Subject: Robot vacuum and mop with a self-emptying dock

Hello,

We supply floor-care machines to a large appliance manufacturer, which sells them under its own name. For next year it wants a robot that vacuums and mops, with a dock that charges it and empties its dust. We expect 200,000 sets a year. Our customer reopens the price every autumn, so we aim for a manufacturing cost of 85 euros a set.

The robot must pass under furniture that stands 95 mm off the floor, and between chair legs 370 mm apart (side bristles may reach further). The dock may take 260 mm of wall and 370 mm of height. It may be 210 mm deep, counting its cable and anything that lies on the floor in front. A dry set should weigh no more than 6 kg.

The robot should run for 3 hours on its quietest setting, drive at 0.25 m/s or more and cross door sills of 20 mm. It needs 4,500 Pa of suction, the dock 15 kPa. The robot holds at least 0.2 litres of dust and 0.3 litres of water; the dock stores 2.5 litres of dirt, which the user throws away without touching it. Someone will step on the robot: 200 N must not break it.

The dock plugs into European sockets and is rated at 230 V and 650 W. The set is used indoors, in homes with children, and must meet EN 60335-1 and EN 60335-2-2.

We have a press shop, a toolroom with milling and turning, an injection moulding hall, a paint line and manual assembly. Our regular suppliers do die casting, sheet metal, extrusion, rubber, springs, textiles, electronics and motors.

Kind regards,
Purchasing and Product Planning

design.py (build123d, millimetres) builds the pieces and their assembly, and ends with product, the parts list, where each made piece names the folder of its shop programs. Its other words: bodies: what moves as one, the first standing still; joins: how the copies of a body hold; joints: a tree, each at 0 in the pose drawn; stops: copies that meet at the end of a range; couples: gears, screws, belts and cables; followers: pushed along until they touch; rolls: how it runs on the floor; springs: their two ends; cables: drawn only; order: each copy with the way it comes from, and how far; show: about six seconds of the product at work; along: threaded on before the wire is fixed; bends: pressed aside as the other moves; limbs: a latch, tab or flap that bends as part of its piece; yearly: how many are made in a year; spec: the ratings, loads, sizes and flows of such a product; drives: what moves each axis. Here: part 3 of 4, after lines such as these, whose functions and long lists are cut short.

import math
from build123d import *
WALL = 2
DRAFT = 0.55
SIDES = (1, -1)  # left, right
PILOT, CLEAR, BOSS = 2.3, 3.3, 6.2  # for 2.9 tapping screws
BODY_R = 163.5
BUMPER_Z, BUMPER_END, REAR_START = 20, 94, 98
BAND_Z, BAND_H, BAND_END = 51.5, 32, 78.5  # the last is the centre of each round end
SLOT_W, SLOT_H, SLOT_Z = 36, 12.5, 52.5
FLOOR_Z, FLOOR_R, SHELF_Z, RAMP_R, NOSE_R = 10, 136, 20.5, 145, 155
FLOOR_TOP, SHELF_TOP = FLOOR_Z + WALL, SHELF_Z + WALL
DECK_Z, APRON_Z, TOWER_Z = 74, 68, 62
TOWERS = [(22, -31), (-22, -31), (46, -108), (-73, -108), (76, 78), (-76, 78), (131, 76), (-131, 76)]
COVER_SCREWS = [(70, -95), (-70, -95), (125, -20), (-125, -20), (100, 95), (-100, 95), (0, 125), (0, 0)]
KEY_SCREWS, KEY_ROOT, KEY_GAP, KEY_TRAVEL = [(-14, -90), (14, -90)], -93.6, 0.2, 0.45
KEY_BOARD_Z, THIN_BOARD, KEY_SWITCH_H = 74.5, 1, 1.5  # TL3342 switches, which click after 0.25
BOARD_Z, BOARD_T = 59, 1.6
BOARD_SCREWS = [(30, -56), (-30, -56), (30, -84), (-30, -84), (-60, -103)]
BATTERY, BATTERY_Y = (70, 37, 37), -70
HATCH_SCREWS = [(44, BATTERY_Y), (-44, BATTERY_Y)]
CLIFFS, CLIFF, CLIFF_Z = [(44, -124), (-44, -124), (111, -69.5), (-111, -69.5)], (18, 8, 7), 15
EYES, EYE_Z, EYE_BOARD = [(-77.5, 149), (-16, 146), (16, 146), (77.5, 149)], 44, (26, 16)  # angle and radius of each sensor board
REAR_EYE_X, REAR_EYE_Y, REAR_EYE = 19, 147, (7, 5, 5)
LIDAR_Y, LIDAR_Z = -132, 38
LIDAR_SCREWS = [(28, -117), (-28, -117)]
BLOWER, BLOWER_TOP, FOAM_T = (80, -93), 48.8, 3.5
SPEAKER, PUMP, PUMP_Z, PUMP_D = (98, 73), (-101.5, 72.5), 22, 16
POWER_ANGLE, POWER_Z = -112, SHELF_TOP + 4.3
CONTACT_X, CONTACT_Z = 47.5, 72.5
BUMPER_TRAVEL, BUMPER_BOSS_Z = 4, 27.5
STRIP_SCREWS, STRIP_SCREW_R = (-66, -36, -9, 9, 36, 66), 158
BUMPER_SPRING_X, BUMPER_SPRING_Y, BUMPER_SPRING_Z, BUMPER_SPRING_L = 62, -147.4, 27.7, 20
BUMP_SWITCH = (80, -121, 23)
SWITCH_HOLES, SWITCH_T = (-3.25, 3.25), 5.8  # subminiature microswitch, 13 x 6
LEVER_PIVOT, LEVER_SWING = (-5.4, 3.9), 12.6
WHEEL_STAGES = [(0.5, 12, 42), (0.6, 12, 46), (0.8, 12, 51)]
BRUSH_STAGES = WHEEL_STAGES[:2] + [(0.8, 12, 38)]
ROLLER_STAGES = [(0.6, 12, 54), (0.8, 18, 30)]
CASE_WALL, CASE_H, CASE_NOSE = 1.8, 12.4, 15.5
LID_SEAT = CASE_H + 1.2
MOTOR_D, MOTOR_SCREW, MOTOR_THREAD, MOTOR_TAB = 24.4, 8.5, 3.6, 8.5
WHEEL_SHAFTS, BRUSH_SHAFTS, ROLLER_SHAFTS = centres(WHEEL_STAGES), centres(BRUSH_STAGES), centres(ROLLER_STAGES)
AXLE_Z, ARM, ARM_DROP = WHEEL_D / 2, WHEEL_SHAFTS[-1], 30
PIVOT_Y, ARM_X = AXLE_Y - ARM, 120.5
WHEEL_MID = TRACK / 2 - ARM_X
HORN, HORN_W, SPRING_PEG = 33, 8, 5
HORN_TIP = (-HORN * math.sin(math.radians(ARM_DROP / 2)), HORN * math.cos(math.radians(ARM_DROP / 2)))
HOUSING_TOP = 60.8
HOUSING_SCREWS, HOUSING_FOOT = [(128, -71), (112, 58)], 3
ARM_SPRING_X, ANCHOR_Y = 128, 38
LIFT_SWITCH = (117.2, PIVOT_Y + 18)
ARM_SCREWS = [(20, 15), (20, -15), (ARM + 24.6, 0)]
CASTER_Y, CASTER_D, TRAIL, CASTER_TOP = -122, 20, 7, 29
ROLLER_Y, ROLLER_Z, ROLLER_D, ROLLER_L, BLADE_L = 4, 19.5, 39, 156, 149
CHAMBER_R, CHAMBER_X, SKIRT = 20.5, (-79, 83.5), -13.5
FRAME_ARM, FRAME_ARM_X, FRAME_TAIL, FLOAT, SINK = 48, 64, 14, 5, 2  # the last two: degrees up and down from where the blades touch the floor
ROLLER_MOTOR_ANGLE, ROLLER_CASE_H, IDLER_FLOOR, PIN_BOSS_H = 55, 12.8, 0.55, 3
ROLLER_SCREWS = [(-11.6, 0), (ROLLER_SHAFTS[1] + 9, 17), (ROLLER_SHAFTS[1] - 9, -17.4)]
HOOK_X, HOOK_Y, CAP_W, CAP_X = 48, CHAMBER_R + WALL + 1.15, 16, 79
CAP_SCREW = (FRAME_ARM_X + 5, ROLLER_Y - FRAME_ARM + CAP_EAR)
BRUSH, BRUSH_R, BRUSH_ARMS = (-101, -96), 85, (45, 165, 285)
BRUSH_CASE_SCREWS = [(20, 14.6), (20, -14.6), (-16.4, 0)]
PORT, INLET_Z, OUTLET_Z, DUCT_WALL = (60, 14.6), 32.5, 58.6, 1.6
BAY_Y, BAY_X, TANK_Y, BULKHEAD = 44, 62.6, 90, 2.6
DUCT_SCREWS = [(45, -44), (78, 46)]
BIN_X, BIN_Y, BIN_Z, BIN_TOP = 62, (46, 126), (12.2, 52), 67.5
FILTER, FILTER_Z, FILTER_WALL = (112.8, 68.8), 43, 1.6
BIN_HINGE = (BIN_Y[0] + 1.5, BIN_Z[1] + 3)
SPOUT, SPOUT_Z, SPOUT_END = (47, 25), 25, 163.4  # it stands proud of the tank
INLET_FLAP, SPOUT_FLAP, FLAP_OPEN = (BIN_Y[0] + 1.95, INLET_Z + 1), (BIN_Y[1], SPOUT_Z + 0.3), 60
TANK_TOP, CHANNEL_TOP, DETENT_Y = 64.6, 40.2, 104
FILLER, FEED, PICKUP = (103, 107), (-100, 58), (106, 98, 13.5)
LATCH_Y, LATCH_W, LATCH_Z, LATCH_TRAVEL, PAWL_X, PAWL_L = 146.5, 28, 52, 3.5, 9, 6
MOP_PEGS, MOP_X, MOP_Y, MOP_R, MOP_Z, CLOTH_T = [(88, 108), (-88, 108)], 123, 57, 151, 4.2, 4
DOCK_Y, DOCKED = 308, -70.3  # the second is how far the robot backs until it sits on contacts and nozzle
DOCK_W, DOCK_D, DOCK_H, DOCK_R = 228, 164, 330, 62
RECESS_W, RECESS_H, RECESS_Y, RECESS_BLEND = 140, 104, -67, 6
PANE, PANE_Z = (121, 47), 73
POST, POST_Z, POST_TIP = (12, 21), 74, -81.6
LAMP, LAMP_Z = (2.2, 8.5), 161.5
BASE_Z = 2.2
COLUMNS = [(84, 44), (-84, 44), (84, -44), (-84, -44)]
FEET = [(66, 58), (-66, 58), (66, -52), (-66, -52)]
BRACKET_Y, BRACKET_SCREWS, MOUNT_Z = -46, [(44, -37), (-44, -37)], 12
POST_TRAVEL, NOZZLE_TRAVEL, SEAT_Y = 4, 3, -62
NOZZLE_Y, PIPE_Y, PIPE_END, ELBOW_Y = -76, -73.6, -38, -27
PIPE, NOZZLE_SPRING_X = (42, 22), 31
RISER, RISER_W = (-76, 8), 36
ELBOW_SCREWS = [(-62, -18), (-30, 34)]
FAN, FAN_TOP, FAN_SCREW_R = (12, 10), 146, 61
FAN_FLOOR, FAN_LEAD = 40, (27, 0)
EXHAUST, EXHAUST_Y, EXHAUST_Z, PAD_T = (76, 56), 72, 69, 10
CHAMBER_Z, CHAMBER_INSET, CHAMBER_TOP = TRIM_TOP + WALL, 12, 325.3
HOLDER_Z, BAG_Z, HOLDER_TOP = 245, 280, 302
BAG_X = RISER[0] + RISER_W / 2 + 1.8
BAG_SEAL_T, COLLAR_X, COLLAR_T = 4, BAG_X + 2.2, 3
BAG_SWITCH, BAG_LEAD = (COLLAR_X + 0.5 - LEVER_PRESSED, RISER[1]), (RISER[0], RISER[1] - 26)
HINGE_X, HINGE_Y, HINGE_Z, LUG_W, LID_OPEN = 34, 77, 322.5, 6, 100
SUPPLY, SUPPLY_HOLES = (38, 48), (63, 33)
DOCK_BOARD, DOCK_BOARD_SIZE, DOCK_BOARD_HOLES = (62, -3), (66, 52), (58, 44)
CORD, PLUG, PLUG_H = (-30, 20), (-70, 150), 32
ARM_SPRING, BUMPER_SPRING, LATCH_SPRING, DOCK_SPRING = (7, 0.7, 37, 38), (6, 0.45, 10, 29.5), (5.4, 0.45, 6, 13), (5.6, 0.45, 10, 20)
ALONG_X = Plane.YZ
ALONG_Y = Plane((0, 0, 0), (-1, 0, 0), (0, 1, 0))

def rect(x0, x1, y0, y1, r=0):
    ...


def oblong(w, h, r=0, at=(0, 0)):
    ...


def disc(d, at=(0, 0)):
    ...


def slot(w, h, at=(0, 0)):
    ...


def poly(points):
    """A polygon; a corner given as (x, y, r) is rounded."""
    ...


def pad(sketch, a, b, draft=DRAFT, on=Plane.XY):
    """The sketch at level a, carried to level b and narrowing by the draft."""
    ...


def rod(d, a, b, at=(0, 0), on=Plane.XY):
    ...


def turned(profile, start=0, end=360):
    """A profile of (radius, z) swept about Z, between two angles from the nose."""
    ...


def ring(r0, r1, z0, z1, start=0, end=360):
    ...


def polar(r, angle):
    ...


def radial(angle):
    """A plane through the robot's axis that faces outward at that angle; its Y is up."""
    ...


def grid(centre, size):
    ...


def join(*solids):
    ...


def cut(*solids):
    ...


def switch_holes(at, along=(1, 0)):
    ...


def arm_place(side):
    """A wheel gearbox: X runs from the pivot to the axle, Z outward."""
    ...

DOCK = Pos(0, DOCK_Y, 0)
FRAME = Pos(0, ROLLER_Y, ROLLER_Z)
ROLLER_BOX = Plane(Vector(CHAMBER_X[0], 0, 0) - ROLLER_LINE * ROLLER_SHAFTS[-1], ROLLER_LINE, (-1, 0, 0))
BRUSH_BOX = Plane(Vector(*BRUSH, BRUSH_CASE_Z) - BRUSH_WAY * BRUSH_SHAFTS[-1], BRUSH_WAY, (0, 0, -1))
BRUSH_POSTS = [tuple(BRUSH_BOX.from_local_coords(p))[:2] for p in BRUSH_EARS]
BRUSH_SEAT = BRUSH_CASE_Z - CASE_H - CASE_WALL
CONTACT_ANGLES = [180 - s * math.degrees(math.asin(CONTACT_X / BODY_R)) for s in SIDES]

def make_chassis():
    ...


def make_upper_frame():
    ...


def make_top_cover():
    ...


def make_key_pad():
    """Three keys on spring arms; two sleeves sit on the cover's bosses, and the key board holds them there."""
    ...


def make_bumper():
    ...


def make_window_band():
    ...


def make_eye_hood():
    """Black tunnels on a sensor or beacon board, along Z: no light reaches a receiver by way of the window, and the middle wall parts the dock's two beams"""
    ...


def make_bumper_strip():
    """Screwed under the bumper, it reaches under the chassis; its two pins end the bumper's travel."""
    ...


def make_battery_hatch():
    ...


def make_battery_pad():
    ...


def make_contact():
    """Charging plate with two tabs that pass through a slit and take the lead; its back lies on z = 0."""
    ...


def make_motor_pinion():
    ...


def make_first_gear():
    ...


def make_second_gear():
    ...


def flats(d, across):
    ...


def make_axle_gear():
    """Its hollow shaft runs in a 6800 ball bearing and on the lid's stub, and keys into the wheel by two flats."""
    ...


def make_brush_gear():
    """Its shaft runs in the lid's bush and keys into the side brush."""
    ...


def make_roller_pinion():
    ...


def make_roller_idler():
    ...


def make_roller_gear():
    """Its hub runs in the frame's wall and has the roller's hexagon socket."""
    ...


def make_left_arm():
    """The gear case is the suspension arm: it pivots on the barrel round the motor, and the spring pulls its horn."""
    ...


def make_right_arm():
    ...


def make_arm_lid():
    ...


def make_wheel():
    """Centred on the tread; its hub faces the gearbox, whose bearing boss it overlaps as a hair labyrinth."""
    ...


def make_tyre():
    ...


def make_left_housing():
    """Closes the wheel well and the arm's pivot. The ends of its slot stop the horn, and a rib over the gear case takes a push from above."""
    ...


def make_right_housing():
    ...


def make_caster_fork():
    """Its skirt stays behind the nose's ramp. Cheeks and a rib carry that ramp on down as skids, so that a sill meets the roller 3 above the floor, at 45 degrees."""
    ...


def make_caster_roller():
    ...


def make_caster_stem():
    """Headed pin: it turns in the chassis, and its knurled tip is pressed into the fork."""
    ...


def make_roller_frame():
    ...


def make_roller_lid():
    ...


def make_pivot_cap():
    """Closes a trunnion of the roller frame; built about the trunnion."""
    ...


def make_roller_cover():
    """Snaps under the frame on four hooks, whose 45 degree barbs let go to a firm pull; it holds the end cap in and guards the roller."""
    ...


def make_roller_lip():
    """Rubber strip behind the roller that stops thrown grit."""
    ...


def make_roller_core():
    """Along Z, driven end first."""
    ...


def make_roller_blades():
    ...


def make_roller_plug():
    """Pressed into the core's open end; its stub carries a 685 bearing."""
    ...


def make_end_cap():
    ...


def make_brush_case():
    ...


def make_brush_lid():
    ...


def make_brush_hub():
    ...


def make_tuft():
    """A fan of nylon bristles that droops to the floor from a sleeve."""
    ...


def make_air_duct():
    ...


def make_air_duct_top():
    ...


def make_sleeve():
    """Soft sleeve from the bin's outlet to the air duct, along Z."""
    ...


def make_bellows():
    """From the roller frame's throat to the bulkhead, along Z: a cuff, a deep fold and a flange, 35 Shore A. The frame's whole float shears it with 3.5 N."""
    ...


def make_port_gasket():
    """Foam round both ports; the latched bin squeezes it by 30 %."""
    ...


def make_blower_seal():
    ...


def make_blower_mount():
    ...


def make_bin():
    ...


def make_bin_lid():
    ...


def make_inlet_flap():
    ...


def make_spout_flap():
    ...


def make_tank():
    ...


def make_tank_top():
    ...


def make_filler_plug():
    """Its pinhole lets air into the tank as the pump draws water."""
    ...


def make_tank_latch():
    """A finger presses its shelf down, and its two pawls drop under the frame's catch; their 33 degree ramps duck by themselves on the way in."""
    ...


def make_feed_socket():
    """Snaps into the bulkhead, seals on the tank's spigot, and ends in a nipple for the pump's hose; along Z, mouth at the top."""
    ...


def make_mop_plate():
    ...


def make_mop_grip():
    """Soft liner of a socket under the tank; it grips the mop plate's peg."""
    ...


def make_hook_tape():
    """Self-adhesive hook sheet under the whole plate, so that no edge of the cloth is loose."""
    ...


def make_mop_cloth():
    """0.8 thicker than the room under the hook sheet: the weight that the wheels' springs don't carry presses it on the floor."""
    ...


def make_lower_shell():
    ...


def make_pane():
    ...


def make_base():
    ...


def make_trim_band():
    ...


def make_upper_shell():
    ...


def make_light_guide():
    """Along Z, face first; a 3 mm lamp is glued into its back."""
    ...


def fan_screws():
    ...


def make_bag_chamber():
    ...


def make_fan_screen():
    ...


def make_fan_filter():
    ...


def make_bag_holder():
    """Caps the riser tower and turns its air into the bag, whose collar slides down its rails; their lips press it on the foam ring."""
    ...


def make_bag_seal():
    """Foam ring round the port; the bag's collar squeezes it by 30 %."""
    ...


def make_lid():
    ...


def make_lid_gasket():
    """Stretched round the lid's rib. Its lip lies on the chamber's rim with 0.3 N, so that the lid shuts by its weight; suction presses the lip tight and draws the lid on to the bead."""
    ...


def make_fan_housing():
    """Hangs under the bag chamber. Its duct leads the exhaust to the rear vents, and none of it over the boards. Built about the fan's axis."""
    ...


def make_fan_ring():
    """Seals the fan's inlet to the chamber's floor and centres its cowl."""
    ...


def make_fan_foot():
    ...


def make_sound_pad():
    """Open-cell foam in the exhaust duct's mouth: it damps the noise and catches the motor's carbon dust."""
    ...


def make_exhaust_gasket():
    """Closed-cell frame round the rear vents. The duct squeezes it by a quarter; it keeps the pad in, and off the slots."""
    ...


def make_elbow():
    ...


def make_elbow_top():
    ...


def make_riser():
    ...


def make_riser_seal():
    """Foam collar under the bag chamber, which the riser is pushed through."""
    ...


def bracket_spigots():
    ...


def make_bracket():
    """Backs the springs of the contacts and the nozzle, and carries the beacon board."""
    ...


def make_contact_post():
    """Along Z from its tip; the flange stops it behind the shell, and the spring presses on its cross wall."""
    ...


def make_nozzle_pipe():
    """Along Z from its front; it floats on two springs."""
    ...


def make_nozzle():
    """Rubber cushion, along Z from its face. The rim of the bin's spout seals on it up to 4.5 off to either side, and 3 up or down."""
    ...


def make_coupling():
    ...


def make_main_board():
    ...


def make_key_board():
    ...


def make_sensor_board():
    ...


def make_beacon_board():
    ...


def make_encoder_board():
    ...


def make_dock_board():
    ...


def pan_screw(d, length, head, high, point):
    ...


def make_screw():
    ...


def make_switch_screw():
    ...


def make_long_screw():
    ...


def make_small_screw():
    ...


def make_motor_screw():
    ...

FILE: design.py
def make_roller_motor_screw():
    return pan_screw(2.5, 5, 5, 2.1, False)


def dowel(d, length):
    with BuildPart() as p:
        Cylinder(d / 2, length, align=(Align.CENTER, Align.CENTER, Align.MIN))
        chamfer(p.edges().filter_by(GeomType.CIRCLE), d / 10)
    return p.part


def tube(outer, bore, length):
    with BuildPart() as p:
        join(ring(bore / 2, outer / 2, 0, length))
    return p.part


def can_motor(d, length, boss, screw, screw_d, shaft):
    """Brushed motor with its face on z = 0, its screws along Y and its tabs along X."""
    with BuildPart() as p:
        join(turned([(shaft / 2 + 0.03, 1.5), (boss / 2, 1.5), (boss / 2, 0), (d / 2, 0, 0.9), (d / 2, -length), (3, -length), (3, -length - 1.6), (shaft / 2 + 0.03, -length - 1.6)]))
        join(*(pad(oblong(0.4, 1.8, 0, (s * MOTOR_TAB, 0)), -length, -length - 3.8, 0) for s in SIDES))
        cut(*(rod(screw_d, -MOTOR_THREAD, 0, (0, s * screw)) for s in SIDES))
    return p.part


def motor_shaft(d, tail, nose):
    with BuildPart() as p:
        join(turned([(0, tail), (d / 2, tail), (d / 2, nose - 0.2), (d / 2 - 0.2, nose), (0, nose)]))
    return p.part


def make_switch():
    with BuildPart() as p:
        join(pad(rect(-6.4, 6.4, -1.5, 5), 0, SWITCH_T, 0), *(pad(oblong(0.9, 3.5, 0, (x, -3.2)), 2.7, 3.1, 0) for x in (-5.1, 0, 5.1)))
        cut(*(rod(2.1, 0, SWITCH_T, (x, 0)) for x in SWITCH_HOLES), pad(disc(1.1, LEVER_PIVOT) + rect(-5.57, -4.95, 4, 5), 1.25, 4.55, 0))
    return p.part


def make_switch_lever():
    """It hinges in the switch's case, whose snap spring lifts it."""
    with BuildPart() as p:
        join(pad(disc(1, LEVER_PIVOT) + poly([(-5.55, 4), (-5.25, 4), (-5.25, 5.08), (5.2, 7.4), (5.15, 7.7), (-5.55, 5.32)]), 1.3, 4.5, 0))
    return p.part


def make_power_switch():
    with BuildPart() as p:
        join(pad(oblong(15, 10.5, 1), 0, 1.5, 0), pad(oblong(13.1, 8.54), -10, 0, 0), pad(poly([(-7.3, -2.6), (7.3, -2.6), (6.5, -7), (-6.5, -7)]), -2, 2, 0, Plane.XZ), *(pad(oblong(0.6, 3.6, 0, (x, 0)), -15, -10, 0) for x in (-2.5, 2.5)))
        join(pad(poly([(-5, 1.5), (5, 1.5), (5, 3.2), (0, 2.2), (-5, 2)]), -3.2, 3.2, 0, Plane.XZ))
    return p.part


def make_battery():
    """Four 18650 cells and their protection board in a sleeve, with a keyed socket."""
    with BuildPart() as p:
        join(pad(oblong(*BATTERY[1:], 9.2, (0, BATTERY[2] / 2)), -BATTERY[0] / 2, BATTERY[0] / 2, 0, ALONG_X), pad(oblong(12, 6, 0, (0, 12)), BATTERY[2] - 3, BATTERY[2] + 2, 0))
    return p.part


def make_cliff_sensor():
    with BuildPart() as p:
        join(pad(oblong(*CLIFF[:2]), 0, CLIFF[2], 0), pad(oblong(8, 4), CLIFF[2], CLIFF[2] + 1, 0))
        cut(*(rod(4, 0, 2, (x, 0)) for x in (-4, 4)))
    return p.part


def make_lidar():
    with BuildPart() as p:
        join(rod(34, 0, 7), *(pad(poly([(s * 8, 0), (x, y - LIDAR_Y - 4.5), (x + s * 4, y - LIDAR_Y, 2), (x, y - LIDAR_Y + 5, 2), (s * 6, 12)]), 0, 2, 0) for s, (x, y) in zip(SIDES, LIDAR_SCREWS)))
        join(ring(15.6, 17, 7, 22.4, 75, 285), rod(34, 22.4, 24))
        cut(rod(4.1, 2, 7), *(rod(CLEAR, 0, 2, (x, y - LIDAR_Y)) for x, y in LIDAR_SCREWS))
    return p.part


def make_lidar_head():
    with BuildPart() as p:
        join(rod(30, 7.3, 22), rod(4, 2.2, 7.3))
        cut(*(rod(7, -16, -9, (x, SLOT_Z - LIDAR_Z), ALONG_Y) for x in (-5, 5)))
    return p.part


def make_blower():
    top = BLOWER_TOP - FLOOR_TOP - 2.5
    with BuildPart() as p:
        join(turned([(0, 0), (17, 0), (17, top - 18.5), (30, top - 18.5, 3), (30, top, 3), (0, top)]), pad(rect(0, 33, -2, 20), top - 17, top - 1.5, 0))
        cut(ring(0, 28.5, top - 16, top - 1.5), rod(28, top - 2, top), rod(3.06, 2, top), pad(rect(0, 34, -0.5, 18.5), top - 15.5, top - 3, 0))
    return p.part


def impeller(r, z0, z1, blades, shaft, foot):
    with BuildPart() as p:
        join(rod(2 * r, z0, z0 + 1), rod(shaft, foot, z0), rod(3 * shaft, z0, z0 + 5))
        join(*(pad(Rot(0, 0, 360 * k / blades) * poly([(0.4 * r, -0.4), (0.85 * r, 0.45 * r - 0.4), (0.85 * r, 0.45 * r + 0.6), (0.4 * r, 0.6)]), z0 + 1, z1, 0) for k in range(blades)))
    return p.part


def make_fan_motor():
    """Universal vacuum motor: cowl at the top, stator and brush bridge below; z = 0 is the cowl's top."""
    with BuildPart() as p:
        join(turned([(0, 0), (50, 0, 4), (50, -30, 3), (36, -34), (36, -78), (20, -88), (13, -88), (13, -100), (0, -100)]), pad(oblong(78, 12), -84, -72, 0))
        cut(ring(0, 48.5, -17, -1), rod(34, -2, 0), rod(8.06, -96, 0), ring(29, 34, -84, -16, 20, 160), ring(29, 34, -84, -16, 200, 340))
    return p.part


def make_pump():
    with BuildPart() as p:
        join(rod(PUMP_D, -13, 13, (0, 0), ALONG_X), rod(17, 13, 19, (0, 0), ALONG_X), *(rod(3, 8, 13, (16, y)) for y in (-2.6, 2.6)))
    return p.part


def make_speaker():
    with BuildPart() as p:
        join(turned([(0, 1.2), (8.5, 0.3), (8.5, 0), (10, 0), (10, 2), (5, 2.6), (5, 4), (0, 4)]))
    return p.part


def make_filter():
    """Pleated H11 medium."""
    w, d = FILTER
    with BuildPart() as p:
        zigzag = [(w * (k / 36 - 0.5), 1 + 7 * (k % 2)) for k in range(37)]
        join(pad(poly(zigzag + [(x, z + 0.8) for x, z in zigzag[::-1]]), -d / 2, d / 2, 0, Plane.XZ))
    return p.part


def filter_outline(grow):
    return oblong(FILTER[0] + 2 * grow, FILTER[1] + 2 * grow, min(grow, 2.5))


def make_filter_frame():
    """Rigid frame, in which the pleats are potted all round."""
    with BuildPart() as p:
        join(pad(filter_outline(FILTER_WALL), 0, BIN_Z[1] - FILTER_Z, 0))
        cut(pad(oblong(*FILTER), 1, 10, 0), pad(oblong(FILTER[0] - 4, FILTER[1] - 4), 0, 1, 0))
    return p.part


def make_filter_seal():
    """Its foam is squeezed by a quarter in the bin, and stands 1 proud to seal the lid's seam."""
    with BuildPart() as p:
        join(pad(filter_outline(FILTER_WALL + 3) - filter_outline(FILTER_WALL), 0, BIN_Z[1] + 1 - FILTER_Z, 0))
    return p.part


def make_tank_valve():
    """Along Z; its nose is pressed into the spigot from inside the tank, and its barb takes the pickup hose. 3 kPa opens it, and the tank's water gives 0.6 at most."""
    with BuildPart() as p:
        join(turned([(0.7, -3.5), (1.1, -3.5), (1.32, -3), (1.32, 0), (3.5, 0), (3.5, 9), (1.2, 9), (1.2, 14), (0.7, 14)]))
    return p.part


def make_rear_receiver():
    with BuildPart() as p:
        join(pad(oblong(*REAR_EYE[:2]), 0, REAR_EYE[2] - 1, 0), turned([(0, 0), (2, 0), (2, REAR_EYE[2], 1), (0, REAR_EYE[2])]))
    return p.part


def make_bag():
    """Fleece bag of 3 l with its card collar; the collar's back lies on x = 0, the inlet on the X axis."""
    with BuildPart() as p:
        Box(142, 124, 142, align=(Align.MIN, Align.CENTER, Align.CENTER))
        fillet(p.edges(), 34)
        offset(amount=-0.6, mode=Mode.SUBTRACT)
    with BuildPart() as q:
        add(p.part.moved(Pos(6, -RISER[1], -37)))
        join(pad(rect(-30, 30, HOLDER_Z + WALL - BAG_Z, 30, 3) + rect(-12, 12, 28, 36, 3), 0, COLLAR_T, 0, ALONG_X), rod(31, COLLAR_T, 9, (0, -4), ALONG_X))
        cut(rod(29, COLLAR_T, 12, (0, -4), ALONG_X), rod(22, 0, COLLAR_T + 1, (0, -1), ALONG_X))
        foot = HOLDER_Z + WALL - BAG_Z
        cut(pad(poly([(0, foot), (2.7, foot), (0, foot + 10)]), -30, 30, 0, Plane.XZ))  # this bevel rides over the bag switch's lever and the foam ring
    return q.part


def make_power_supply():
    with BuildPart() as p:
        join(pad(oblong(70, 40), 0, 1.6, 0), pad(oblong(20, 20), 1.6, 20, 0), rod(12.5, 1.6, 22, (-20, 5)), rod(8, 1.6, 14, (19, 6)), *(pad(oblong(6, 10, 0, (x, -3)), 1.6, 11, 0) for x in (-31, 31)))
        cut(*(rod(3.2, 0, 2, at) for at in grid((0, 0), SUPPLY_HOLES)))
    return p.part


def make_lamp():
    with BuildPart() as p:
        join(turned([(0, 0), (1.5, 0, 1.2), (1.5, 3.6), (1.9, 3.6), (1.9, 4.6), (0, 4.6)]))
    return p.part


def make_cord_bushing():
    with BuildPart() as p:
        join(pad(flats(13, 11.4), 0, 5.6, 0), pad(flats(9.9, 8.9), -3.2, 0, 0), turned([(0, -3.2), (5.6, -3.2), (4.8, -8.4), (0, -8.4)]) & pad(oblong(14, 8.9), -9, 0, 0))
        cut(pad(slot(5.4, 3.6), -9, 6, 0))
    return p.part


def make_grommet():
    with BuildPart() as p:
        join(turned([(0.75, -0.8), (2.2, -0.8), (2.2, 0), (1.55, 0), (1.55, WALL), (2.6, WALL), (2.6, WALL + 0.8), (0.75, WALL + 0.8)]))
    return p.part


def make_mains_plug():
    """CEE 7/17 contour plug, lying on the floor with its pins toward +Y."""
    z = PLUG_H / 2
    with BuildPart() as p:
        join(pad(flats(36.5, PLUG_H).moved(Pos(0, z)), 0, 17.5, 0, ALONG_Y), pad(oblong(26, 16, 5, (0, z)), 0, -20, 8, ALONG_Y))
        join(*(rod(4.8, 17.5, 36.5, (s * 9.5, z), ALONG_Y) for s in SIDES))
    return p.part


def make_foot():
    with BuildPart() as p:
        join(turned([(0, 0), (4, 0), (3.35, -BASE_Z), (0, -BASE_Z)]))
    return p.part


def make_wheel_motor():
    return can_motor(MOTOR_D, 30.8, 6, MOTOR_SCREW, 2, 2)


def make_wheel_motor_shaft():
    return motor_shaft(2, -39, 7.2)


def make_brush_motor():
    return can_motor(MOTOR_D, 12.3, 6, MOTOR_SCREW, 2, 2)


def make_brush_motor_shaft():
    return motor_shaft(2, -13, 7.2)


def make_roller_motor():
    return can_motor(27.7, 37.8, 10, 8, 2.5, 2.3)


def make_roller_motor_shaft():
    return motor_shaft(2.3, -38, 12)


def make_blower_impeller():
    top = BLOWER_TOP - FLOOR_TOP - 2.5
    return impeller(26, top - 15.5, top - 2.5, 11, 3, 2.3)


def make_fan_impeller():
    return impeller(46, -16.5, -2, 9, 8, -95.7)


def make_encoder_magnet():
    return tube(12, 1.97, 3)


def coil(spring, fitted):
    return tube(spring[0], spring[0] - 2 * spring[1], fitted)


def make_arm_spring():
    return coil(ARM_SPRING, ARM_SPRING_L)


def make_bumper_spring():
    return coil(BUMPER_SPRING, BUMPER_SPRING_L)


def make_latch_spring():
    return coil(LATCH_SPRING, LATCH_Z - 2 - CHANNEL_TOP)


def make_dock_spring():
    return coil(DOCK_SPRING, BRACKET_Y - SEAT_Y)


# Where the pieces go

def facing(origin, z, x=None):
    return Plane(origin, x, z).location


FLIP = Rot(180, 0, 0)
TO_REAR = ALONG_Y.location
ARMS = [arm_place(s) for s in SIDES]
AXLES = [arm * Pos(ARM, 0) for arm in ARMS]
BRUSH_DRIVE = BRUSH_BOX.location
GEARBOXES = ARMS + [BRUSH_DRIVE]

ROLLER_DRIVE = FRAME * ROLLER_BOX.location
ROLLER = ROLLER_DRIVE * Pos(ROLLER_SHAFTS[-1], 0, CHAMBER_X[0]) * FLIP
END_CAP = FRAME * Pos(CAP_X, 0, 0) * Rot(0, 90, 0)
CASTER = Pos(0, CASTER_Y, 0)
DOCK_FAN = DOCK * Pos(*FAN)
ARM_SPRING_Y, ARM_SPRING_Z = PIVOT_Y + HORN_TIP[0] + SPRING_PEG / 2 - 0.04, AXLE_Z + HORN_TIP[1]
ARM_SPRING_L = round(ANCHOR_Y - SPRING_PEG / 2 + 0.05 - ARM_SPRING_Y, 1)
ENCODERS = [arm * Pos(0, 0, -32.6) * FLIP * Rot(0, 0, turn) for arm, turn in zip(ARMS, (0, 180))]
SENSOR_BOARDS = [radial(a).location * Pos(0, EYE_Z + EYE_BOARD[1] / 2, r) for a, r in EYES]
BEACON = DOCK * facing((0, BRACKET_Y - 8, PANE_Z), (0, -1, 0), (1, 0, 0))
REAR_EYES = [Pos(s * REAR_EYE_X, REAR_EYE_Y, DECK_Z - REAR_EYE[1] / 2) * TO_REAR for s in SIDES]
TANK_VALVE = Pos(FEED[0], TANK_Y + 2.3, FEED[1]) * TO_REAR
GASKET_Y = DOCK_D / 2 - 2.6 - PAD_T
CONTACTS = [radial(a).location * Pos(0, CONTACT_Z, BODY_R - 0.7) for a in CONTACT_ANGLES] + [DOCK * facing((s * CONTACT_X, POST_TIP, POST_Z), (0, -1, 0), (0, 0, 1)) for s in SIDES]
POWER_SWITCH = radial(POWER_ANGLE).location * Pos(0, POWER_Z, BODY_R + 0.2)
SWITCHES = [Pos(LIFT_SWITCH[0], LIFT_SWITCH[1], HOUSING_TOP + SWITCH_T) * FLIP, Pos(-LIFT_SWITCH[0], LIFT_SWITCH[1], HOUSING_TOP) * Rot(0, 0, 180),
            Pos(*BUMP_SWITCH) * Pos(0, 0, SWITCH_T) * FLIP, Pos(-BUMP_SWITCH[0], *BUMP_SWITCH[1:]) * Rot(0, 0, 180), DOCK * Pos(*BAG_SWITCH, HOLDER_TOP) * Rot(0, 0, -90)]
LEVER_ANGLES = [0, 0, 0, 0, 12]  # the bag holds the last one down
LEVERS = [switch * Pos(*LEVER_PIVOT) * Rot(0, 0, -angle) * Pos(*LEVER_PIVOT).inverse() for switch, angle in zip(SWITCHES, LEVER_ANGLES)]
BAG_FOOT = DOCK * Pos(COLLAR_X, RISER[1], HOLDER_Z) * Rot(0, 0.5, 0)  # the collar lies on the rails' drafted lips
SCREWS = {
    "Screw": {
        "left wheel": [AXLES[0] * Pos(0, 0, WHEEL_MID - 3.5) * FLIP],
        "right wheel": [AXLES[1] * Pos(0, 0, WHEEL_MID - 3.5) * FLIP],
        "housings": [Pos(s * x, y, AXLE_Z + HOUSING_FOOT) for s in SIDES for x, y in HOUSING_SCREWS],
        "brush drive": [Pos(*at, BRUSH_SEAT + CASE_WALL) for at in BRUSH_POSTS],
        "lidar": [Pos(*at, LIDAR_Z + 2) for at in LIDAR_SCREWS],
        "duct": [Pos(*at, OUTLET_Z - PORT[1] / 2 + WALL) for at in DUCT_SCREWS],
        "towers": [Pos(*at, TOWER_Z - WALL) * FLIP for at in TOWERS],
        "caps": [Pos(s * CAP_SCREW[0], CAP_SCREW[1], ROLLER_Z + 2) for s in SIDES],
        "fan": [DOCK * Pos(*at, CHAMBER_Z - WALL) * FLIP for at in fan_screws()],
        "dock boards": [DOCK * Pos(*at, MOUNT_Z + BOARD_T) for at in grid(SUPPLY, SUPPLY_HOLES) + grid(DOCK_BOARD, DOCK_BOARD_HOLES)],
        "elbow": [DOCK * Pos(*at, SPOUT_Z - PIPE[1] / 2 + DUCT_WALL) for at in ELBOW_SCREWS],
        "bracket": [DOCK * Pos(*at, MOUNT_Z + WALL) for at in BRACKET_SCREWS]},
    "Switch screw": {
        "lift switches": [Pos(s * x, y, HOUSING_TOP + SWITCH_T) for s in SIDES for x, y in switch_holes(LIFT_SWITCH)[:1]],
        "bumper switches": [Pos(s * x, y, BUMP_SWITCH[2] + SWITCH_T) for s in SIDES for x, y in switch_holes(BUMP_SWITCH)[:1]],
        "bag switch": [DOCK * Pos(*switch_holes(BAG_SWITCH, (0, 1))[0], HOLDER_TOP + SWITCH_T)]},
    "Long screw": {"columns": [DOCK * Pos(*at, CHAMBER_Z + WALL) for at in COLUMNS]},
    "Small screw": {
        "left lid": [ARMS[0] * Pos(*at, LID_SEAT) for at in ARM_SCREWS],
        "right lid": [ARMS[1] * Pos(*at, LID_SEAT) for at in ARM_SCREWS],
        "brush lid": [BRUSH_DRIVE * Pos(*at, LID_SEAT) for at in BRUSH_CASE_SCREWS],
        "roller lid": [ROLLER_DRIVE * Pos(*at, ROLLER_CASE_H + CASE_WALL) for at in ROLLER_SCREWS],
        "brush hub": [Pos(*BRUSH, 4.4) * FLIP],
        "strip": [Pos(*polar(STRIP_SCREW_R, a), BUMPER_Z - 1) * FLIP for a in STRIP_SCREWS],
        "hatch": [Pos(*at, FLOOR_Z + 1) * FLIP for at in HATCH_SCREWS],
        "main board": [Pos(*at, BOARD_Z + BOARD_T) for at in BOARD_SCREWS],
        "keys": [Pos(*at, KEY_BOARD_Z) * FLIP for at in KEY_SCREWS],
        "cover": [Pos(*at, DECK_Z) * FLIP for at in COVER_SCREWS]},
}


def screw_places(kind):
    return [place for group in SCREWS[kind].values() for place in group]


def screws(*groups):
    """The copies' names of these groups of screws."""
    return [f"{kind}-{k + 1}" for kind, of in SCREWS.items() for k, group in enumerate(g for g in of for _ in of[g]) if group in groups]


def copies(places, piece):
    return [place * piece for place in places]


if __name__ == "__main__":
    assembly = Compound(children=[
        Pos() * make_chassis(),  # Chassis-1
        Pos() * make_upper_frame(),  # Upper frame-1
        Pos() * make_top_cover(),  # Top cover-1
        Pos() * make_key_pad(),  # Key pad-1
        Pos() * make_bumper(),  # Bumper-1
        Pos() * make_window_band(),  # Window band-1
        Pos() * make_bumper_strip(),  # Bumper strip-1
        *copies([Pos(s * BUMPER_SPRING_X, BUMPER_SPRING_Y, BUMPER_SPRING_Z) * TO_REAR for s in SIDES], make_bumper_spring()),  # Bumper spring
        *copies(SWITCHES, make_switch()),  # Microswitch
        *copies(LEVERS, make_switch_lever()),  # Switch lever
        ARMS[0] * make_left_arm(),  # Left arm-1
        ARMS[1] * make_right_arm(),  # Right arm-1
        *copies(ARMS, make_arm_lid()),  # Arm lid
        *copies(ARMS, make_wheel_motor()),  # Wheel motor
        *copies(ARMS, make_wheel_motor_shaft()),  # Wheel motor shaft
        *copies(ENCODERS, make_encoder_board()),  # Encoder board
        *copies([arm * Pos(0, 0, -39) for arm in ARMS], make_encoder_magnet()),  # Encoder magnet
        *copies([box * Pos(0, s * MOTOR_SCREW, CASE_WALL) for box in GEARBOXES for s in SIDES], make_motor_screw()),  # Motor screw
        *copies(GEARBOXES, make_motor_pinion()),  # Motor pinion
        *copies([box * Pos(WHEEL_SHAFTS[1], 0) for box in GEARBOXES], make_first_gear()),  # First gear
        *copies([box * Pos(WHEEL_SHAFTS[2], 0) for box in GEARBOXES], make_second_gear()),  # Second gear
        *copies([box * Pos(x, 0, 0.1) for box in GEARBOXES for x in WHEEL_SHAFTS[1:3]] + [ROLLER_DRIVE * Pos(ROLLER_SHAFTS[1], 0, IDLER_FLOOR)], dowel(2, 14)),  # Gear pin
        *copies(AXLES, make_axle_gear()),  # Axle gear
        *copies([axle * Pos(0, 0, -4) for axle in AXLES], tube(19, 13, 5)),  # Axle bearing outer
        *copies([axle * Pos(0, 0, -4) for axle in AXLES], tube(12.9, 10, 5)),  # Axle bearing inner
        *copies([axle * Pos(0, 0, WHEEL_MID) for axle in AXLES], make_wheel()),  # Wheel
        *copies([axle * Pos(0, 0, WHEEL_MID) for axle in AXLES], make_tyre()),  # Tyre
        Pos() * make_left_housing(),  # Left housing-1
        Pos() * make_right_housing(),  # Right housing-1
        *copies([Pos(s * ARM_SPRING_X, ARM_SPRING_Y, ARM_SPRING_Z) * TO_REAR for s in SIDES], make_arm_spring()),  # Arm spring
        CASTER * make_caster_fork(),  # Caster fork-1
        CASTER * Pos(0, TRAIL, CASTER_D / 2) * Rot(0, 90, 0) * make_caster_roller(),  # Caster roller-1
        CASTER * Pos(-9, TRAIL, CASTER_D / 2) * Rot(0, 90, 0) * dowel(2.5, 18),  # Caster axle-1
        CASTER * Pos(0, 0, 22.5) * make_caster_stem(),  # Caster stem-1
        FRAME * make_roller_frame(),  # Roller frame-1
        ROLLER_DRIVE * make_roller_lid(),  # Roller lid-1
        ROLLER_DRIVE * make_roller_motor(),  # Roller motor-1
        ROLLER_DRIVE * make_roller_motor_shaft(),  # Roller motor shaft-1
        *copies([ROLLER_DRIVE * Pos(0, s * 8, WALL) for s in SIDES], make_roller_motor_screw()),  # Roller motor screw
        ROLLER_DRIVE * make_roller_pinion(),  # Roller pinion-1
        ROLLER_DRIVE * Pos(ROLLER_SHAFTS[1], 0) * make_roller_idler(),  # Roller idler-1
        ROLLER_DRIVE * Pos(ROLLER_SHAFTS[2], 0) * make_roller_gear(),  # Roller gear-1
        ROLLER_DRIVE * Pos(ROLLER_SHAFTS[2], 0, 6.5) * dowel(2, 8),  # Roller gear pin-1
        ROLLER * make_roller_core(),  # Roller core-1
        ROLLER * make_roller_blades(),  # Roller blades-1
        ROLLER * Pos(0, 0, ROLLER_L / 2) * make_roller_plug(),  # Roller plug-1
        END_CAP * Pos(0, 0, 0.5) * tube(6.9, 5, 5),  # Roller bearing inner-1
        END_CAP * Pos(0, 0, 0.5) * tube(11, 7, 5),  # Roller bearing outer-1
        END_CAP * make_end_cap(),  # End cap-1
        FRAME * make_roller_cover(),  # Roller cover-1
        FRAME * Pos(0, 19, SKIRT - 5) * make_roller_lip(),  # Roller lip-1
        *copies([FRAME * Pos(s * CAP_SCREW[0], -FRAME_ARM, 0) for s in SIDES], make_pivot_cap()),  # Pivot cap
        BRUSH_DRIVE * make_brush_case(),  # Brush case-1
        BRUSH_DRIVE * make_brush_lid(),  # Brush lid-1
        BRUSH_DRIVE * make_brush_motor(),  # Brush motor-1
        BRUSH_DRIVE * make_brush_motor_shaft(),  # Brush motor shaft-1
        BRUSH_DRIVE * Pos(BRUSH_SHAFTS[-1], 0) * make_brush_gear(),  # Brush gear-1
        Pos(*BRUSH) * make_brush_hub(),  # Brush hub-1
        *copies([Pos(*BRUSH) * Rot(0, 0, a) for a in BRUSH_ARMS], make_tuft()),  # Bristle tuft
        Pos(*BLOWER, FLOOR_TOP) * make_blower_mount(),  # Blower mount-1
        Pos(*BLOWER, FLOOR_TOP + 2.5) * make_blower(),  # Blower-1
        Pos(*BLOWER, FLOOR_TOP + 2.5) * make_blower_impeller(),  # Blower impeller-1
        Pos(*BLOWER, OUTLET_Z - PORT[1] / 2 - FOAM_T) * make_blower_seal(),  # Blower seal-1
        Pos() * make_air_duct(),  # Air duct-1
        Pos() * make_air_duct_top(),  # Air duct top-1
        Pos(0, BAY_Y - 0.6, OUTLET_Z) * TO_REAR * make_sleeve(),  # Port sleeve-1
        Pos(0, BAY_Y - BULKHEAD + 0.25, INLET_Z) * TO_REAR * make_bellows(),  # Port bellows-1
        Pos(0, BAY_Y, FLOOR_Z + 1) * Rot(DRAFT, 0, 0) * Pos(0, 0, (INLET_Z + OUTLET_Z) / 2 - FLOOR_Z - 1) * TO_REAR * make_port_gasket(),  # Port gasket-1
        Pos(0, LIDAR_Y, LIDAR_Z) * make_lidar(),  # LiDAR-1
        Pos(0, LIDAR_Y, LIDAR_Z) * make_lidar_head(),  # LiDAR head-1
        *copies([Pos(*at, CLIFF_Z) for at in CLIFFS], make_cliff_sensor()),  # Cliff sensor
        *copies(SENSOR_BOARDS, make_sensor_board()),  # Sensor board
        BEACON * make_beacon_board(),  # Beacon board-1
        *copies([board * Pos(0, 0, BOARD_T) for board in SENSOR_BOARDS + [BEACON]], make_eye_hood()),  # Eye hood
        *copies(REAR_EYES, make_rear_receiver()),  # Rear receiver
        Pos(0, 0, BOARD_Z) * make_main_board(),  # Main board-1
        Pos(0, 0, KEY_BOARD_Z) * make_key_board(),  # Key board-1
        Pos(*SPEAKER, FLOOR_TOP + 1.5) * make_speaker(),  # Speaker-1
        Pos(*PUMP, PUMP_Z) * make_pump(),  # Water pump-1
        Pos(FEED[0], TANK_Y - 0.3, FEED[1]) * TO_REAR * make_feed_socket(),  # Feed socket-1
        POWER_SWITCH * make_power_switch(),  # Power switch-1
        *copies(CONTACTS, make_contact()),  # Charging contact
        Pos(0, BATTERY_Y, FLOOR_TOP + 0.5) * make_battery(),  # Battery-1
        Pos(0, BATTERY_Y - 4, 49) * make_battery_pad(),  # Battery pad-1
        Pos(0, BATTERY_Y, FLOOR_Z) * make_battery_hatch(),  # Battery hatch-1
        Pos() * make_bin(),  # Bin-1
        Pos() * make_bin_lid(),  # Bin lid-1
        *copies([Pos(s * (BIN_X - 3) - 3, *BIN_HINGE) * Rot(0, 90, 0) for s in SIDES], dowel(2, 6)),  # Bin pin
        Pos(0, sum(BIN_Y) / 2, FILTER_Z) * make_filter(),  # Filter-1
        Pos(0, sum(BIN_Y) / 2, FILTER_Z) * make_filter_frame(),  # Filter frame-1
        Pos(0, sum(BIN_Y) / 2, FILTER_Z) * make_filter_seal(),  # Filter seal-1
        Pos(0, *INLET_FLAP) * TO_REAR * make_inlet_flap(),  # Inlet flap-1
        Pos(0, *SPOUT_FLAP) * TO_REAR * make_spout_flap(),  # Spout flap-1
        Pos() * make_tank(),  # Tank-1
        Pos() * make_tank_top(),  # Tank top-1
        TANK_VALVE * make_tank_valve(),  # Tank valve-1
        Pos(*FILLER, TANK_TOP + 1.8) * make_filler_plug(),  # Filler plug-1
        Pos() * make_tank_latch(),  # Tank latch-1
        Pos(0, LATCH_Y + 8, CHANNEL_TOP) * make_latch_spring(),  # Latch spring-1
        *copies([Pos(*at, FLOOR_Z) for at in MOP_PEGS], make_mop_grip()),  # Mop grip
        Pos() * make_mop_plate(),  # Mop plate-1
        Pos(0, 0, MOP_Z - 1) * make_hook_tape(),  # Hook tape-1
        Pos() * make_mop_cloth(),  # Mop cloth-1
        DOCK * make_base(),  # Dock base-1
        *copies([DOCK * Pos(*at, BASE_Z) for at in FEET], make_foot()),  # Foot
        DOCK * make_lower_shell(),  # Lower shell-1
        DOCK * Pos(0, RECESS_Y, PANE_Z) * TO_REAR * make_pane(),  # Dock pane-1
        DOCK * make_trim_band(),  # Trim band-1
        DOCK * make_upper_shell(),  # Upper shell-1
        DOCK * Pos(0, -DOCK_D / 2, LAMP_Z) * TO_REAR * make_light_guide(),  # Light guide-1
        DOCK * Pos(0, 4.6 - DOCK_D / 2, LAMP_Z) * TO_REAR * make_lamp(),  # Dock lamp-1
        DOCK * make_bracket(),  # Contact bracket-1
        *copies([DOCK * Pos(s * CONTACT_X, POST_TIP, POST_Z) * TO_REAR for s in SIDES], make_contact_post()),  # Contact post
        *copies([DOCK * Pos(x, SEAT_Y, z) * TO_REAR for x, z in bracket_spigots()], make_dock_spring()),  # Dock spring
        DOCK * Pos(0, PIPE_Y, SPOUT_Z) * TO_REAR * make_nozzle_pipe(),  # Nozzle pipe-1
        DOCK * Pos(0, NOZZLE_Y, SPOUT_Z) * TO_REAR * make_nozzle(),  # Nozzle-1
        DOCK * Pos(0, ELBOW_Y - 15, SPOUT_Z) * TO_REAR * make_coupling(),  # Coupling-1
        DOCK * make_elbow(),  # Elbow-1
        DOCK * make_elbow_top(),  # Elbow top-1
        DOCK * Pos(*RISER, SPOUT_Z + PIPE[1] / 2) * make_riser(),  # Riser-1
        DOCK * Pos(*SUPPLY, MOUNT_Z) * make_power_supply(),  # Power supply-1
        DOCK * Pos(*DOCK_BOARD, MOUNT_Z) * make_dock_board(),  # Dock board-1
        DOCK * Pos(CORD[0], DOCK_D / 2, CORD[1]) * TO_REAR * make_cord_bushing(),  # Cord bushing-1
        DOCK * Pos(*PLUG) * make_mains_plug(),  # Mains plug-1
        DOCK * Pos(FAN[0], GASKET_Y - PAD_T, EXHAUST_Z) * TO_REAR * make_sound_pad(),  # Sound pad-1
        DOCK * Pos(FAN[0], GASKET_Y, EXHAUST_Z) * TO_REAR * make_exhaust_gasket(),  # Exhaust gasket-1
        DOCK * make_bag_chamber(),  # Bag chamber-1
        DOCK * Pos(*RISER, CHAMBER_Z - 4) * make_riser_seal(),  # Riser seal-1
        DOCK * Pos(*BAG_LEAD, CHAMBER_Z) * make_grommet(),  # Grommet-1
        DOCK_FAN * make_fan_housing(),  # Fan housing-1
        DOCK_FAN * Pos(0, 0, FAN_FLOOR + WALL) * make_fan_foot(),  # Fan foot-1
        DOCK_FAN * Pos(0, 0, FAN_TOP) * make_fan_motor(),  # Fan motor-1
        DOCK_FAN * Pos(0, 0, FAN_TOP) * make_fan_impeller(),  # Fan impeller-1
        DOCK_FAN * Pos(0, 0, FAN_TOP) * make_fan_ring(),  # Fan ring-1
        DOCK_FAN * Pos(0, 0, CHAMBER_Z + 5) * make_fan_filter(),  # Fan filter-1
        DOCK_FAN * Pos(0, 0, CHAMBER_Z + 7.8) * make_fan_screen(),  # Fan screen-1
        DOCK * make_bag_holder(),  # Bag holder-1
        DOCK * Pos(BAG_X, RISER[1], HOLDER_Z) * Rot(0, -0.5, 0) * Pos(0, 0, BAG_Z - HOLDER_Z) * Rot(0, 90, 0) * make_bag_seal(),  # Bag seal-1
        BAG_FOOT * Pos(0, 0, BAG_Z - HOLDER_Z) * make_bag(),  # Dust bag-1
        DOCK * make_lid(),  # Dock lid-1
        DOCK * make_lid_gasket(),  # Lid gasket-1
        *copies([DOCK * Pos(s * (HINGE_X + LUG_W) - LUG_W, HINGE_Y, HINGE_Z) * Rot(0, 90, 0) for s in SIDES], dowel(2.5, 2 * LUG_W)),  # Lid pin
        *copies(screw_places("Screw"), make_screw()),  # Screw
        *copies(screw_places("Switch screw"), make_switch_screw()),  # Switch screw
        *copies(screw_places("Long screw"), make_long_screw()),  # Long screw
        *copies(screw_places("Small screw"), make_small_screw()),  # Small screw
    ])


# What the product is

def made(material, finish, *names, **more):
    return {name: {"folder": name.lower().replace(" ", "_"), "material": material, "finish": finish, **more} for name in names}


def bought(name, material, finish, grams, **more):
    return {"bought": name, "material": material, "finish": finish, "grams": grams, **more}


def motor(name, sold_as, grams, screw, d, pitch):
    threads = [{"male": False, "d": d, "pitch": pitch, "from": [0, s * screw, 0], "to": [0, s * screw, -MOTOR_THREAD]} for s in SIDES]
    return {name: bought(sold_as, "steel", "zinc steel", grams, threads=threads), name + " shaft": bought(sold_as, "steel", "steel", round(grams / 45, 1))}


def each(name, *numbers):
    return [f"{name}-{k}" for k in numbers]


def ones(*names):
    return [f"{name}-1" for name in names]


def hinge(name, on, at, axis, **more):
    return {"name": name, "type": "hinge", "on": on, "moves": name, "at": list(at), "axis": list(axis), **more}


def slide(name, on, at, axis, travel, **more):
    return {**hinge(name, on, at, axis), "type": "slide", "range": travel, **more}


def put(what, way=None, travel=30, **more):
    step = {"put": [what] if isinstance(what, str) else what, **more}
    return {**step, "from": list(way), "travel": travel} if way else step


def group(name, *steps):
    return {"group": name, "steps": list(steps)}


def spot(place, *local):
    return [round(v, 3) for v in (place * Pos(*local)).position]


def way_of(place, local):
    return [round(v, 5) for v in (place * Pos(*local)).position - place.position]


UP, DOWN, LEFT, RIGHT, REAR, FRONT = (0, 0, 1), (0, 0, -1), (1, 0, 0), (-1, 0, 0), (0, 1, 0), (0, -1, 0)
GREY, BLACK, GLOSS = "#3b3b3d plastic", "#1d1d1f plastic", "#08080a plastic"
HANDS = [(1, "left", 1), (2, "right", -1)]
BLOWER_UNIT = "brushless motor with centrifugal blower 14.4 V 30 W, 5300 Pa, with driver"
FAN_UNIT = "universal vacuum motor with fan 230 V 650 W, 17 kPa, double insulated, with thermal cut-out"
LIDAR_UNIT = "time-of-flight LiDAR unit 5 V 1 W with coaxial motor"
FILTER_UNIT = "pleated H11 filter in a rigid frame with a foam seal"
SWITCH_UNIT = "subminiature microswitch with lever, 13 x 6, 3 A, operating position 6.8 +/- 0.8"

PIECES = {
    **made("ABS", GREY, "Upper frame", "Bumper", "Tank", "Tank top", "Tank latch", "Key pad", "Top cover"),
    **made("ABS", BLACK, "Chassis", "Bumper strip", "Battery hatch", "Left arm", "Right arm", "Wheel", "Left housing", "Right housing", "Roller lid", "Roller cover", "Roller core",
           "Air duct", "Air duct top", "Mop plate", "Elbow", "Elbow top", "Riser", "Nozzle pipe", "Bag holder", "Fan screen", "Eye hood"),
    **made("ABS", "clear", "Bin", "Bin lid"),
    **made("ABS V0", GREY, "Lower shell", "Upper shell", "Dock lid"),
    **made("ABS V0", BLACK, "Dock base", "Bag chamber", "Contact bracket", "Contact post"),
    **made("ABS", "chrome", "Trim band"),
    **made("PP V0", BLACK, "Fan housing"),
    **made("PC", GLOSS, "Window band", "Dock pane"),
    **made("PC", "white plastic", "Light guide"),
    **made("acetal (POM)", "white plastic", "Motor pinion", "Second gear", "Roller pinion", "Roller gear"),
    **made("acetal (POM)", BLACK, "Arm lid", "Brush case", "Brush lid", "Pivot cap", "Roller plug", "End cap", "Caster roller"),
    **made("PA6", "#d9d2b8 plastic", "First gear", "Axle gear", "Brush gear", "Roller idler"),
    **made("PA6", BLACK, "Caster fork", "Brush hub", "Roller frame"),
    **made("TPE", "dark grey rubber", "Tyre", "Roller blades", "Coupling", "Port sleeve", "Mop grip"),
    **made("silicone", "dark grey rubber", "Filler plug", "Feed socket", "Lid gasket"),
    **made("rubber NR", "black rubber", "Port bellows"),
    **made("rubber EPDM", "black rubber", "Blower mount", "Nozzle", "Fan ring", "Fan foot", "Inlet flap", "Spout flap", "Roller lip"),
    **made("foam", "dark grey foam", "Battery pad", "Blower seal", "Port gasket", "Riser seal", "Bag seal", "Exhaust gasket", "Sound pad", "Fan filter"),
    **made("fabric", "light grey cloth", "Mop cloth"),
    **made("fabric", "black cloth", "Hook tape"),
    **made("brass C260", "nickel", "Charging contact"),
    **made("cold-heading steel C10C", "zinc steel", "Caster stem"),
    **made("stainless steel 304", "stainless steel", "Bumper spring", "Latch spring", "Dock spring"),
    **made("spring steel", "steel", "Arm spring"),
    **made("FR4", "green circuit board", "Main board", "Key board", "Sensor board", "Beacon board", "Encoder board", "Dock board"),
    **motor("Wheel motor", "brushed DC motor 370, 12 V, 6000 rpm, knurled shaft", 50, MOTOR_SCREW, 2, 0.4),
    **motor("Brush motor", "brushed DC motor 300, 12 V, 6400 rpm, knurled shaft", 21, MOTOR_SCREW, 2, 0.4),
    **motor("Roller motor", "brushed DC motor 385, 12 V, 9500 rpm, knurled shaft", 75, 8, 2.5, 0.45),
    "Encoder magnet": bought("plastic-bonded ferrite ring magnet 12 x 2 x 3, 8 poles", "ferrite", "dark grey", 1.5),
    "Blower": bought(BLOWER_UNIT, "pbt", BLACK, 95), "Blower impeller": bought(BLOWER_UNIT, "pbt", BLACK, 15),
    "Fan motor": bought(FAN_UNIT, "steel", "zinc steel", 700), "Fan impeller": bought(FAN_UNIT, "steel", "aluminium", 100),
    "LiDAR": bought(LIDAR_UNIT, "pc", BLACK, 22), "LiDAR head": bought(LIDAR_UNIT, "pc", GLOSS, 12),
    "Microswitch": bought(SWITCH_UNIT, "pbt", BLACK, 0.5), "Switch lever": bought(SWITCH_UNIT, "stainless steel 301", "stainless steel", 0.1),
    "Power switch": bought("rocker switch KCD11, 15 x 10, 6 A", "pa6", BLACK, 2),
    "Cliff sensor": bought("infrared reflective cliff sensor module 3.3 V", "pc", GLOSS, 2),
    "Speaker": bought("voice speaker 20 mm on leads, 8 ohm, 0.8 W", "steel", "zinc steel", 2.5),
    "Water pump": bought("micro diaphragm water pump 5 V 0.5 W with check valve", "pbt", "white plastic", 16),
    "Battery": bought("lithium-ion battery pack 4S1P 18650, 14.4 V 2600 mAh, 10 A, with protection board and thermistor", "cells in a sleeve", "blue plastic", 190),
    "Filter": bought(FILTER_UNIT, "paper", "white paper", 12), "Filter frame": bought(FILTER_UNIT, "abs", BLACK, 6), "Filter seal": bought(FILTER_UNIT, "foam", "dark grey foam", 1),
    "Bristle tuft": bought("nylon bristle tuft", "pa6", "#38383a plastic", 0.6, flexible=True),
    "Tank valve": bought("miniature spring check valve for water, 2.5 mm barbs, opens at 3 kPa", "pp", "white plastic", 0.5),
    "Rear receiver": bought("infrared receiver module 38 kHz, 3.3 V, on leads", "epoxy", GLOSS, 0.5),
    "Dust bag": bought("fleece dust bag 3 l with card collar", "fabric", "white cloth", 25),
    "Power supply": bought("open frame power supply 230 V to 20 V, isolated, limited to 0.75 A, 15 W", "circuit board", "green circuit board", 45),
    "Dock lamp": bought("white LED 3 mm, 20 mA, on leads", "epoxy", "clear", 0.2),
    "Cord bushing": bought("strain relief bushing, hole 10 x 9, flat cord 5.4 x 3.4", "pa6", BLACK, 1),
    "Mains plug": bought("European contour mains plug with flat 2 x 0.75 mm2 cord", "pvc", BLACK, 60),
    "Foot": {"bought": "FOOT 8x2.2"},
    "Axle bearing outer": {"bought": "BEARING 6800"}, "Axle bearing inner": {"bought": "BEARING 6800"},
    "Roller bearing outer": {"bought": "BEARING 685"}, "Roller bearing inner": {"bought": "BEARING 685"},
    "Gear pin": {"bought": "ISO2338 2x14"}, "Roller gear pin": bought("half-length grooved pin ISO 8745, 2 x 8", "steel", "steel", 0.2),
    "Bin pin": bought("half-length grooved pin ISO 8745, 2 x 6", "stainless steel", "stainless steel", 0.15),
    "Lid pin": bought("half-length grooved pin ISO 8745, 2.5 x 12", "steel", "zinc steel", 0.45),
    "Caster axle": bought("axle pin with a knurled end, 2.5 x 18", "stainless steel", "stainless steel", 0.7),
    "Grommet": bought("cable grommet for a 3 mm hole, 1.5 bore", "rubber", "black rubber", 0.1),
    # The motors' screws have a locking patch
    "Motor screw": {"bought": "ISO7045 M2x4"}, "Roller motor screw": {"bought": "ISO7045 M2.5x5"},
    "Switch screw": bought("thread-forming screw for plastics, 2 x 10", "steel", "zinc steel", 0.3, threads=[{"male": True, "d": 2, "pitch": -0.9, "from": [0, 0, 0], "to": [0, 0, -10]}]),
    "Screw": {"bought": "TAPPING 2.9x9.5"},
    "Long screw": {"bought": "TAPPING 2.9x13"}, "Small screw": {"bought": "TAPPING 2.2x6.5"},
}

BODIES = {
    "chassis": ["Chassis-1"],
    "bumper": ones("Bumper", "Window band", "Bumper strip") + each("Bumper spring", 1, 2) + screws("strip"),
    "caster": ones("Caster fork", "Caster axle", "Caster stem"), "caster roller": ["Caster roller-1"],
    "roller frame": ones("Roller frame", "Roller lid", "Roller motor", "Roller gear pin", "Roller bearing outer", "End cap", "Roller cover", "Roller lip") + ["Gear pin-7"] + each("Roller motor screw", 1, 2) + screws("roller lid"),
    "roller": ones("Roller gear", "Roller core", "Roller blades", "Roller plug", "Roller bearing inner"),
    "roller idler": ["Roller idler-1"], "roller rotor": ones("Roller motor shaft", "Roller pinion"),
    "side brush": ones("Brush gear", "Brush hub") + each("Bristle tuft", 1, 2, 3) + screws("brush hub"),
    "brush second gear": ["Second gear-3"], "brush first gear": ["First gear-3"], "brush rotor": ["Brush motor shaft-1", "Motor pinion-3"],
    "blower": ["Blower impeller-1"], "lidar": ["LiDAR head-1"],
    # Bin, filter, filler plug and mop come off the tank by hand, as do the roller and its cover from their frame
    "tank": ones("Tank", "Tank top", "Tank valve", "Filler plug", "Latch spring", "Bin", "Filter", "Filter frame", "Filter seal", "Inlet flap", "Spout flap", "Mop plate", "Hook tape", "Mop cloth") + each("Mop grip", 1, 2),
    "latch": ["Tank latch-1"], "bin lid": ["Bin lid-1"] + each("Bin pin", 1, 2),
    "dock": ones("Dock base", "Lower shell", "Dock pane", "Trim band", "Upper shell", "Light guide", "Dock lamp", "Contact bracket", "Coupling", "Elbow", "Elbow top", "Riser", "Power supply", "Dock board", "Cord bushing",
                 "Mains plug", "Bag chamber", "Riser seal", "Grommet", "Fan housing", "Fan foot", "Fan motor", "Fan ring", "Fan filter", "Fan screen", "Bag holder", "Bag seal", "Sound pad", "Exhaust gasket", "Beacon board")
    + each("Foot", 1, 2, 3, 4) + each("Dock spring", 1, 2, 3, 4) + each("Lid pin", 1, 2) + ["Eye hood-5", "Microswitch-5"] + screws("elbow", "bracket", "dock boards", "fan", "columns", "bag switch"),
    "nozzle": ones("Nozzle pipe", "Nozzle"), "dock fan": ["Fan impeller-1"], "bag": ["Dust bag-1"], "dock lid": ones("Dock lid", "Lid gasket"),
}
JOINTS = [
    slide("bumper", "chassis", (0, -BODY_R, BAND_Z), REAR, [0, BUMPER_TRAVEL]),  # a glancing knock also skews it, and works one switch only
    hinge("caster", "chassis", (0, CASTER_Y, CASTER_TOP), UP), hinge("caster roller", "caster", (0, CASTER_Y + TRAIL, CASTER_D / 2), LEFT),
    hinge("roller frame", "chassis", (0, ROLLER_Y - FRAME_ARM, ROLLER_Z), LEFT, range=[-SINK, FLOAT], lifted=True, holds_by="load"),  # its weight lies on the blades, and bends them by up to 0.7 until the lip bears
    *(hinge(name, "roller frame", spot(ROLLER_DRIVE, x, 0, 5), LEFT) for name, x in zip(("roller rotor", "roller idler", "roller"), ROLLER_SHAFTS)),
    *(hinge(name, "chassis", spot(BRUSH_DRIVE, x, 0, 5), UP) for name, x in zip(("brush rotor", "brush first gear", "brush second gear", "side brush"), BRUSH_SHAFTS)),
    hinge("blower", "chassis", (*BLOWER, 30), UP), hinge("lidar", "chassis", (0, LIDAR_Y, SLOT_Z), UP),
    slide("tank", "chassis", (0, TANK_Y, 30), REAR, [0, 170], comes_out=True, after={"latch": LATCH_TRAVEL, "dock": 300}, holds_by=["Tank latch-1", "Upper frame-1"]),
    slide("latch", "tank", (0, LATCH_Y + 8, LATCH_Z), DOWN, [0, LATCH_TRAVEL]),
    hinge("bin lid", "tank", (0, *BIN_HINGE), LEFT, range=[0, 126], after={"dock": 300, "latch": LATCH_TRAVEL, "tank": 170}, holds_by="hand"),
    # The dock only stands on the floor, and nothing guides it: this slide is the way that the robot drives to and from it
    slide("dock", "chassis", (0, DOCK_Y, 0), REAR, [DOCKED, 300], loose=True),
    slide("nozzle", "dock", spot(DOCK, 0, SEAT_Y, SPOUT_Z), REAR, [0, NOZZLE_TRAVEL]),
    hinge("dock fan", "dock", spot(DOCK_FAN, 0, 0, 100), UP),
    hinge("dock lid", "dock", spot(DOCK, 0, HINGE_Y, HINGE_Z), RIGHT, range=[0, LID_OPEN], holds_by="hand"),
    slide("bag", "dock", spot(DOCK, BAG_X, RISER[1], BAG_Z), way_of(BAG_FOOT, UP), [0, 160], comes_out=True, after={"dock lid": LID_OPEN}, holds_by="hand"),
]
COUPLES = [
    {"follows": "roller idler", "drive": "roller", "ratio": -ROLLER_STAGES[1][2] / ROLLER_STAGES[1][1], "between": ["Roller idler-1", "Roller gear-1"]},
    {"follows": "roller rotor", "drive": "roller idler", "ratio": -ROLLER_STAGES[0][2] / ROLLER_STAGES[0][1], "between": ["Roller pinion-1", "Roller idler-1"]},
]
for k, name, out, gear, stages in ((1, "left", "left wheel", "Axle gear-1", WHEEL_STAGES), (2, "right", "right wheel", "Axle gear-2", WHEEL_STAGES), (3, "brush", "side brush", "Brush gear-1", BRUSH_STAGES)):
    train = [(f"{name} rotor", f"Motor pinion-{k}"), (f"{name} first gear", f"First gear-{k}"), (f"{name} second gear", f"Second gear-{k}"), (out, gear)]
    COUPLES += [{"follows": a[0], "drive": b[0], "ratio": -stage[2] / stage[1], "between": [a[1], b[1]]} for a, b, stage in zip(train, train[1:], stages)][::-1]
STOPS = [{"joint": "bumper", "at": at, "between": ["Bumper strip-1", "Chassis-1"]} for at in (0, BUMPER_TRAVEL)]
STOPS += [{"joint": "roller frame", "at": at, "between": ["Roller frame-1", "Chassis-1"]} for at in (-SINK, FLOAT)]
STOPS += [{"joint": "dock lid", "at": LID_OPEN, "between": ["Dock lid-1", "Bag chamber-1"]}]  # the dock tips at 2.4 N on the open lid, long before this stop yields
SPRINGS = [{"copy": "Latch spring-1", "from": ["tank", [0, LATCH_Y + 8, CHANNEL_TOP]], "to": ["latch", [0, LATCH_Y + 8, LATCH_Z - 2]]}]
SPRINGS += [{"copy": f"Dock spring-{k + 1}", "from": [body, spot(DOCK, x, SEAT_Y, z)], "to": ["dock", spot(DOCK, x, BRACKET_Y, z)]} for k, (body, (x, z)) in enumerate(zip(("left contact", "right contact", "nozzle", "nozzle"), bracket_spigots()))]
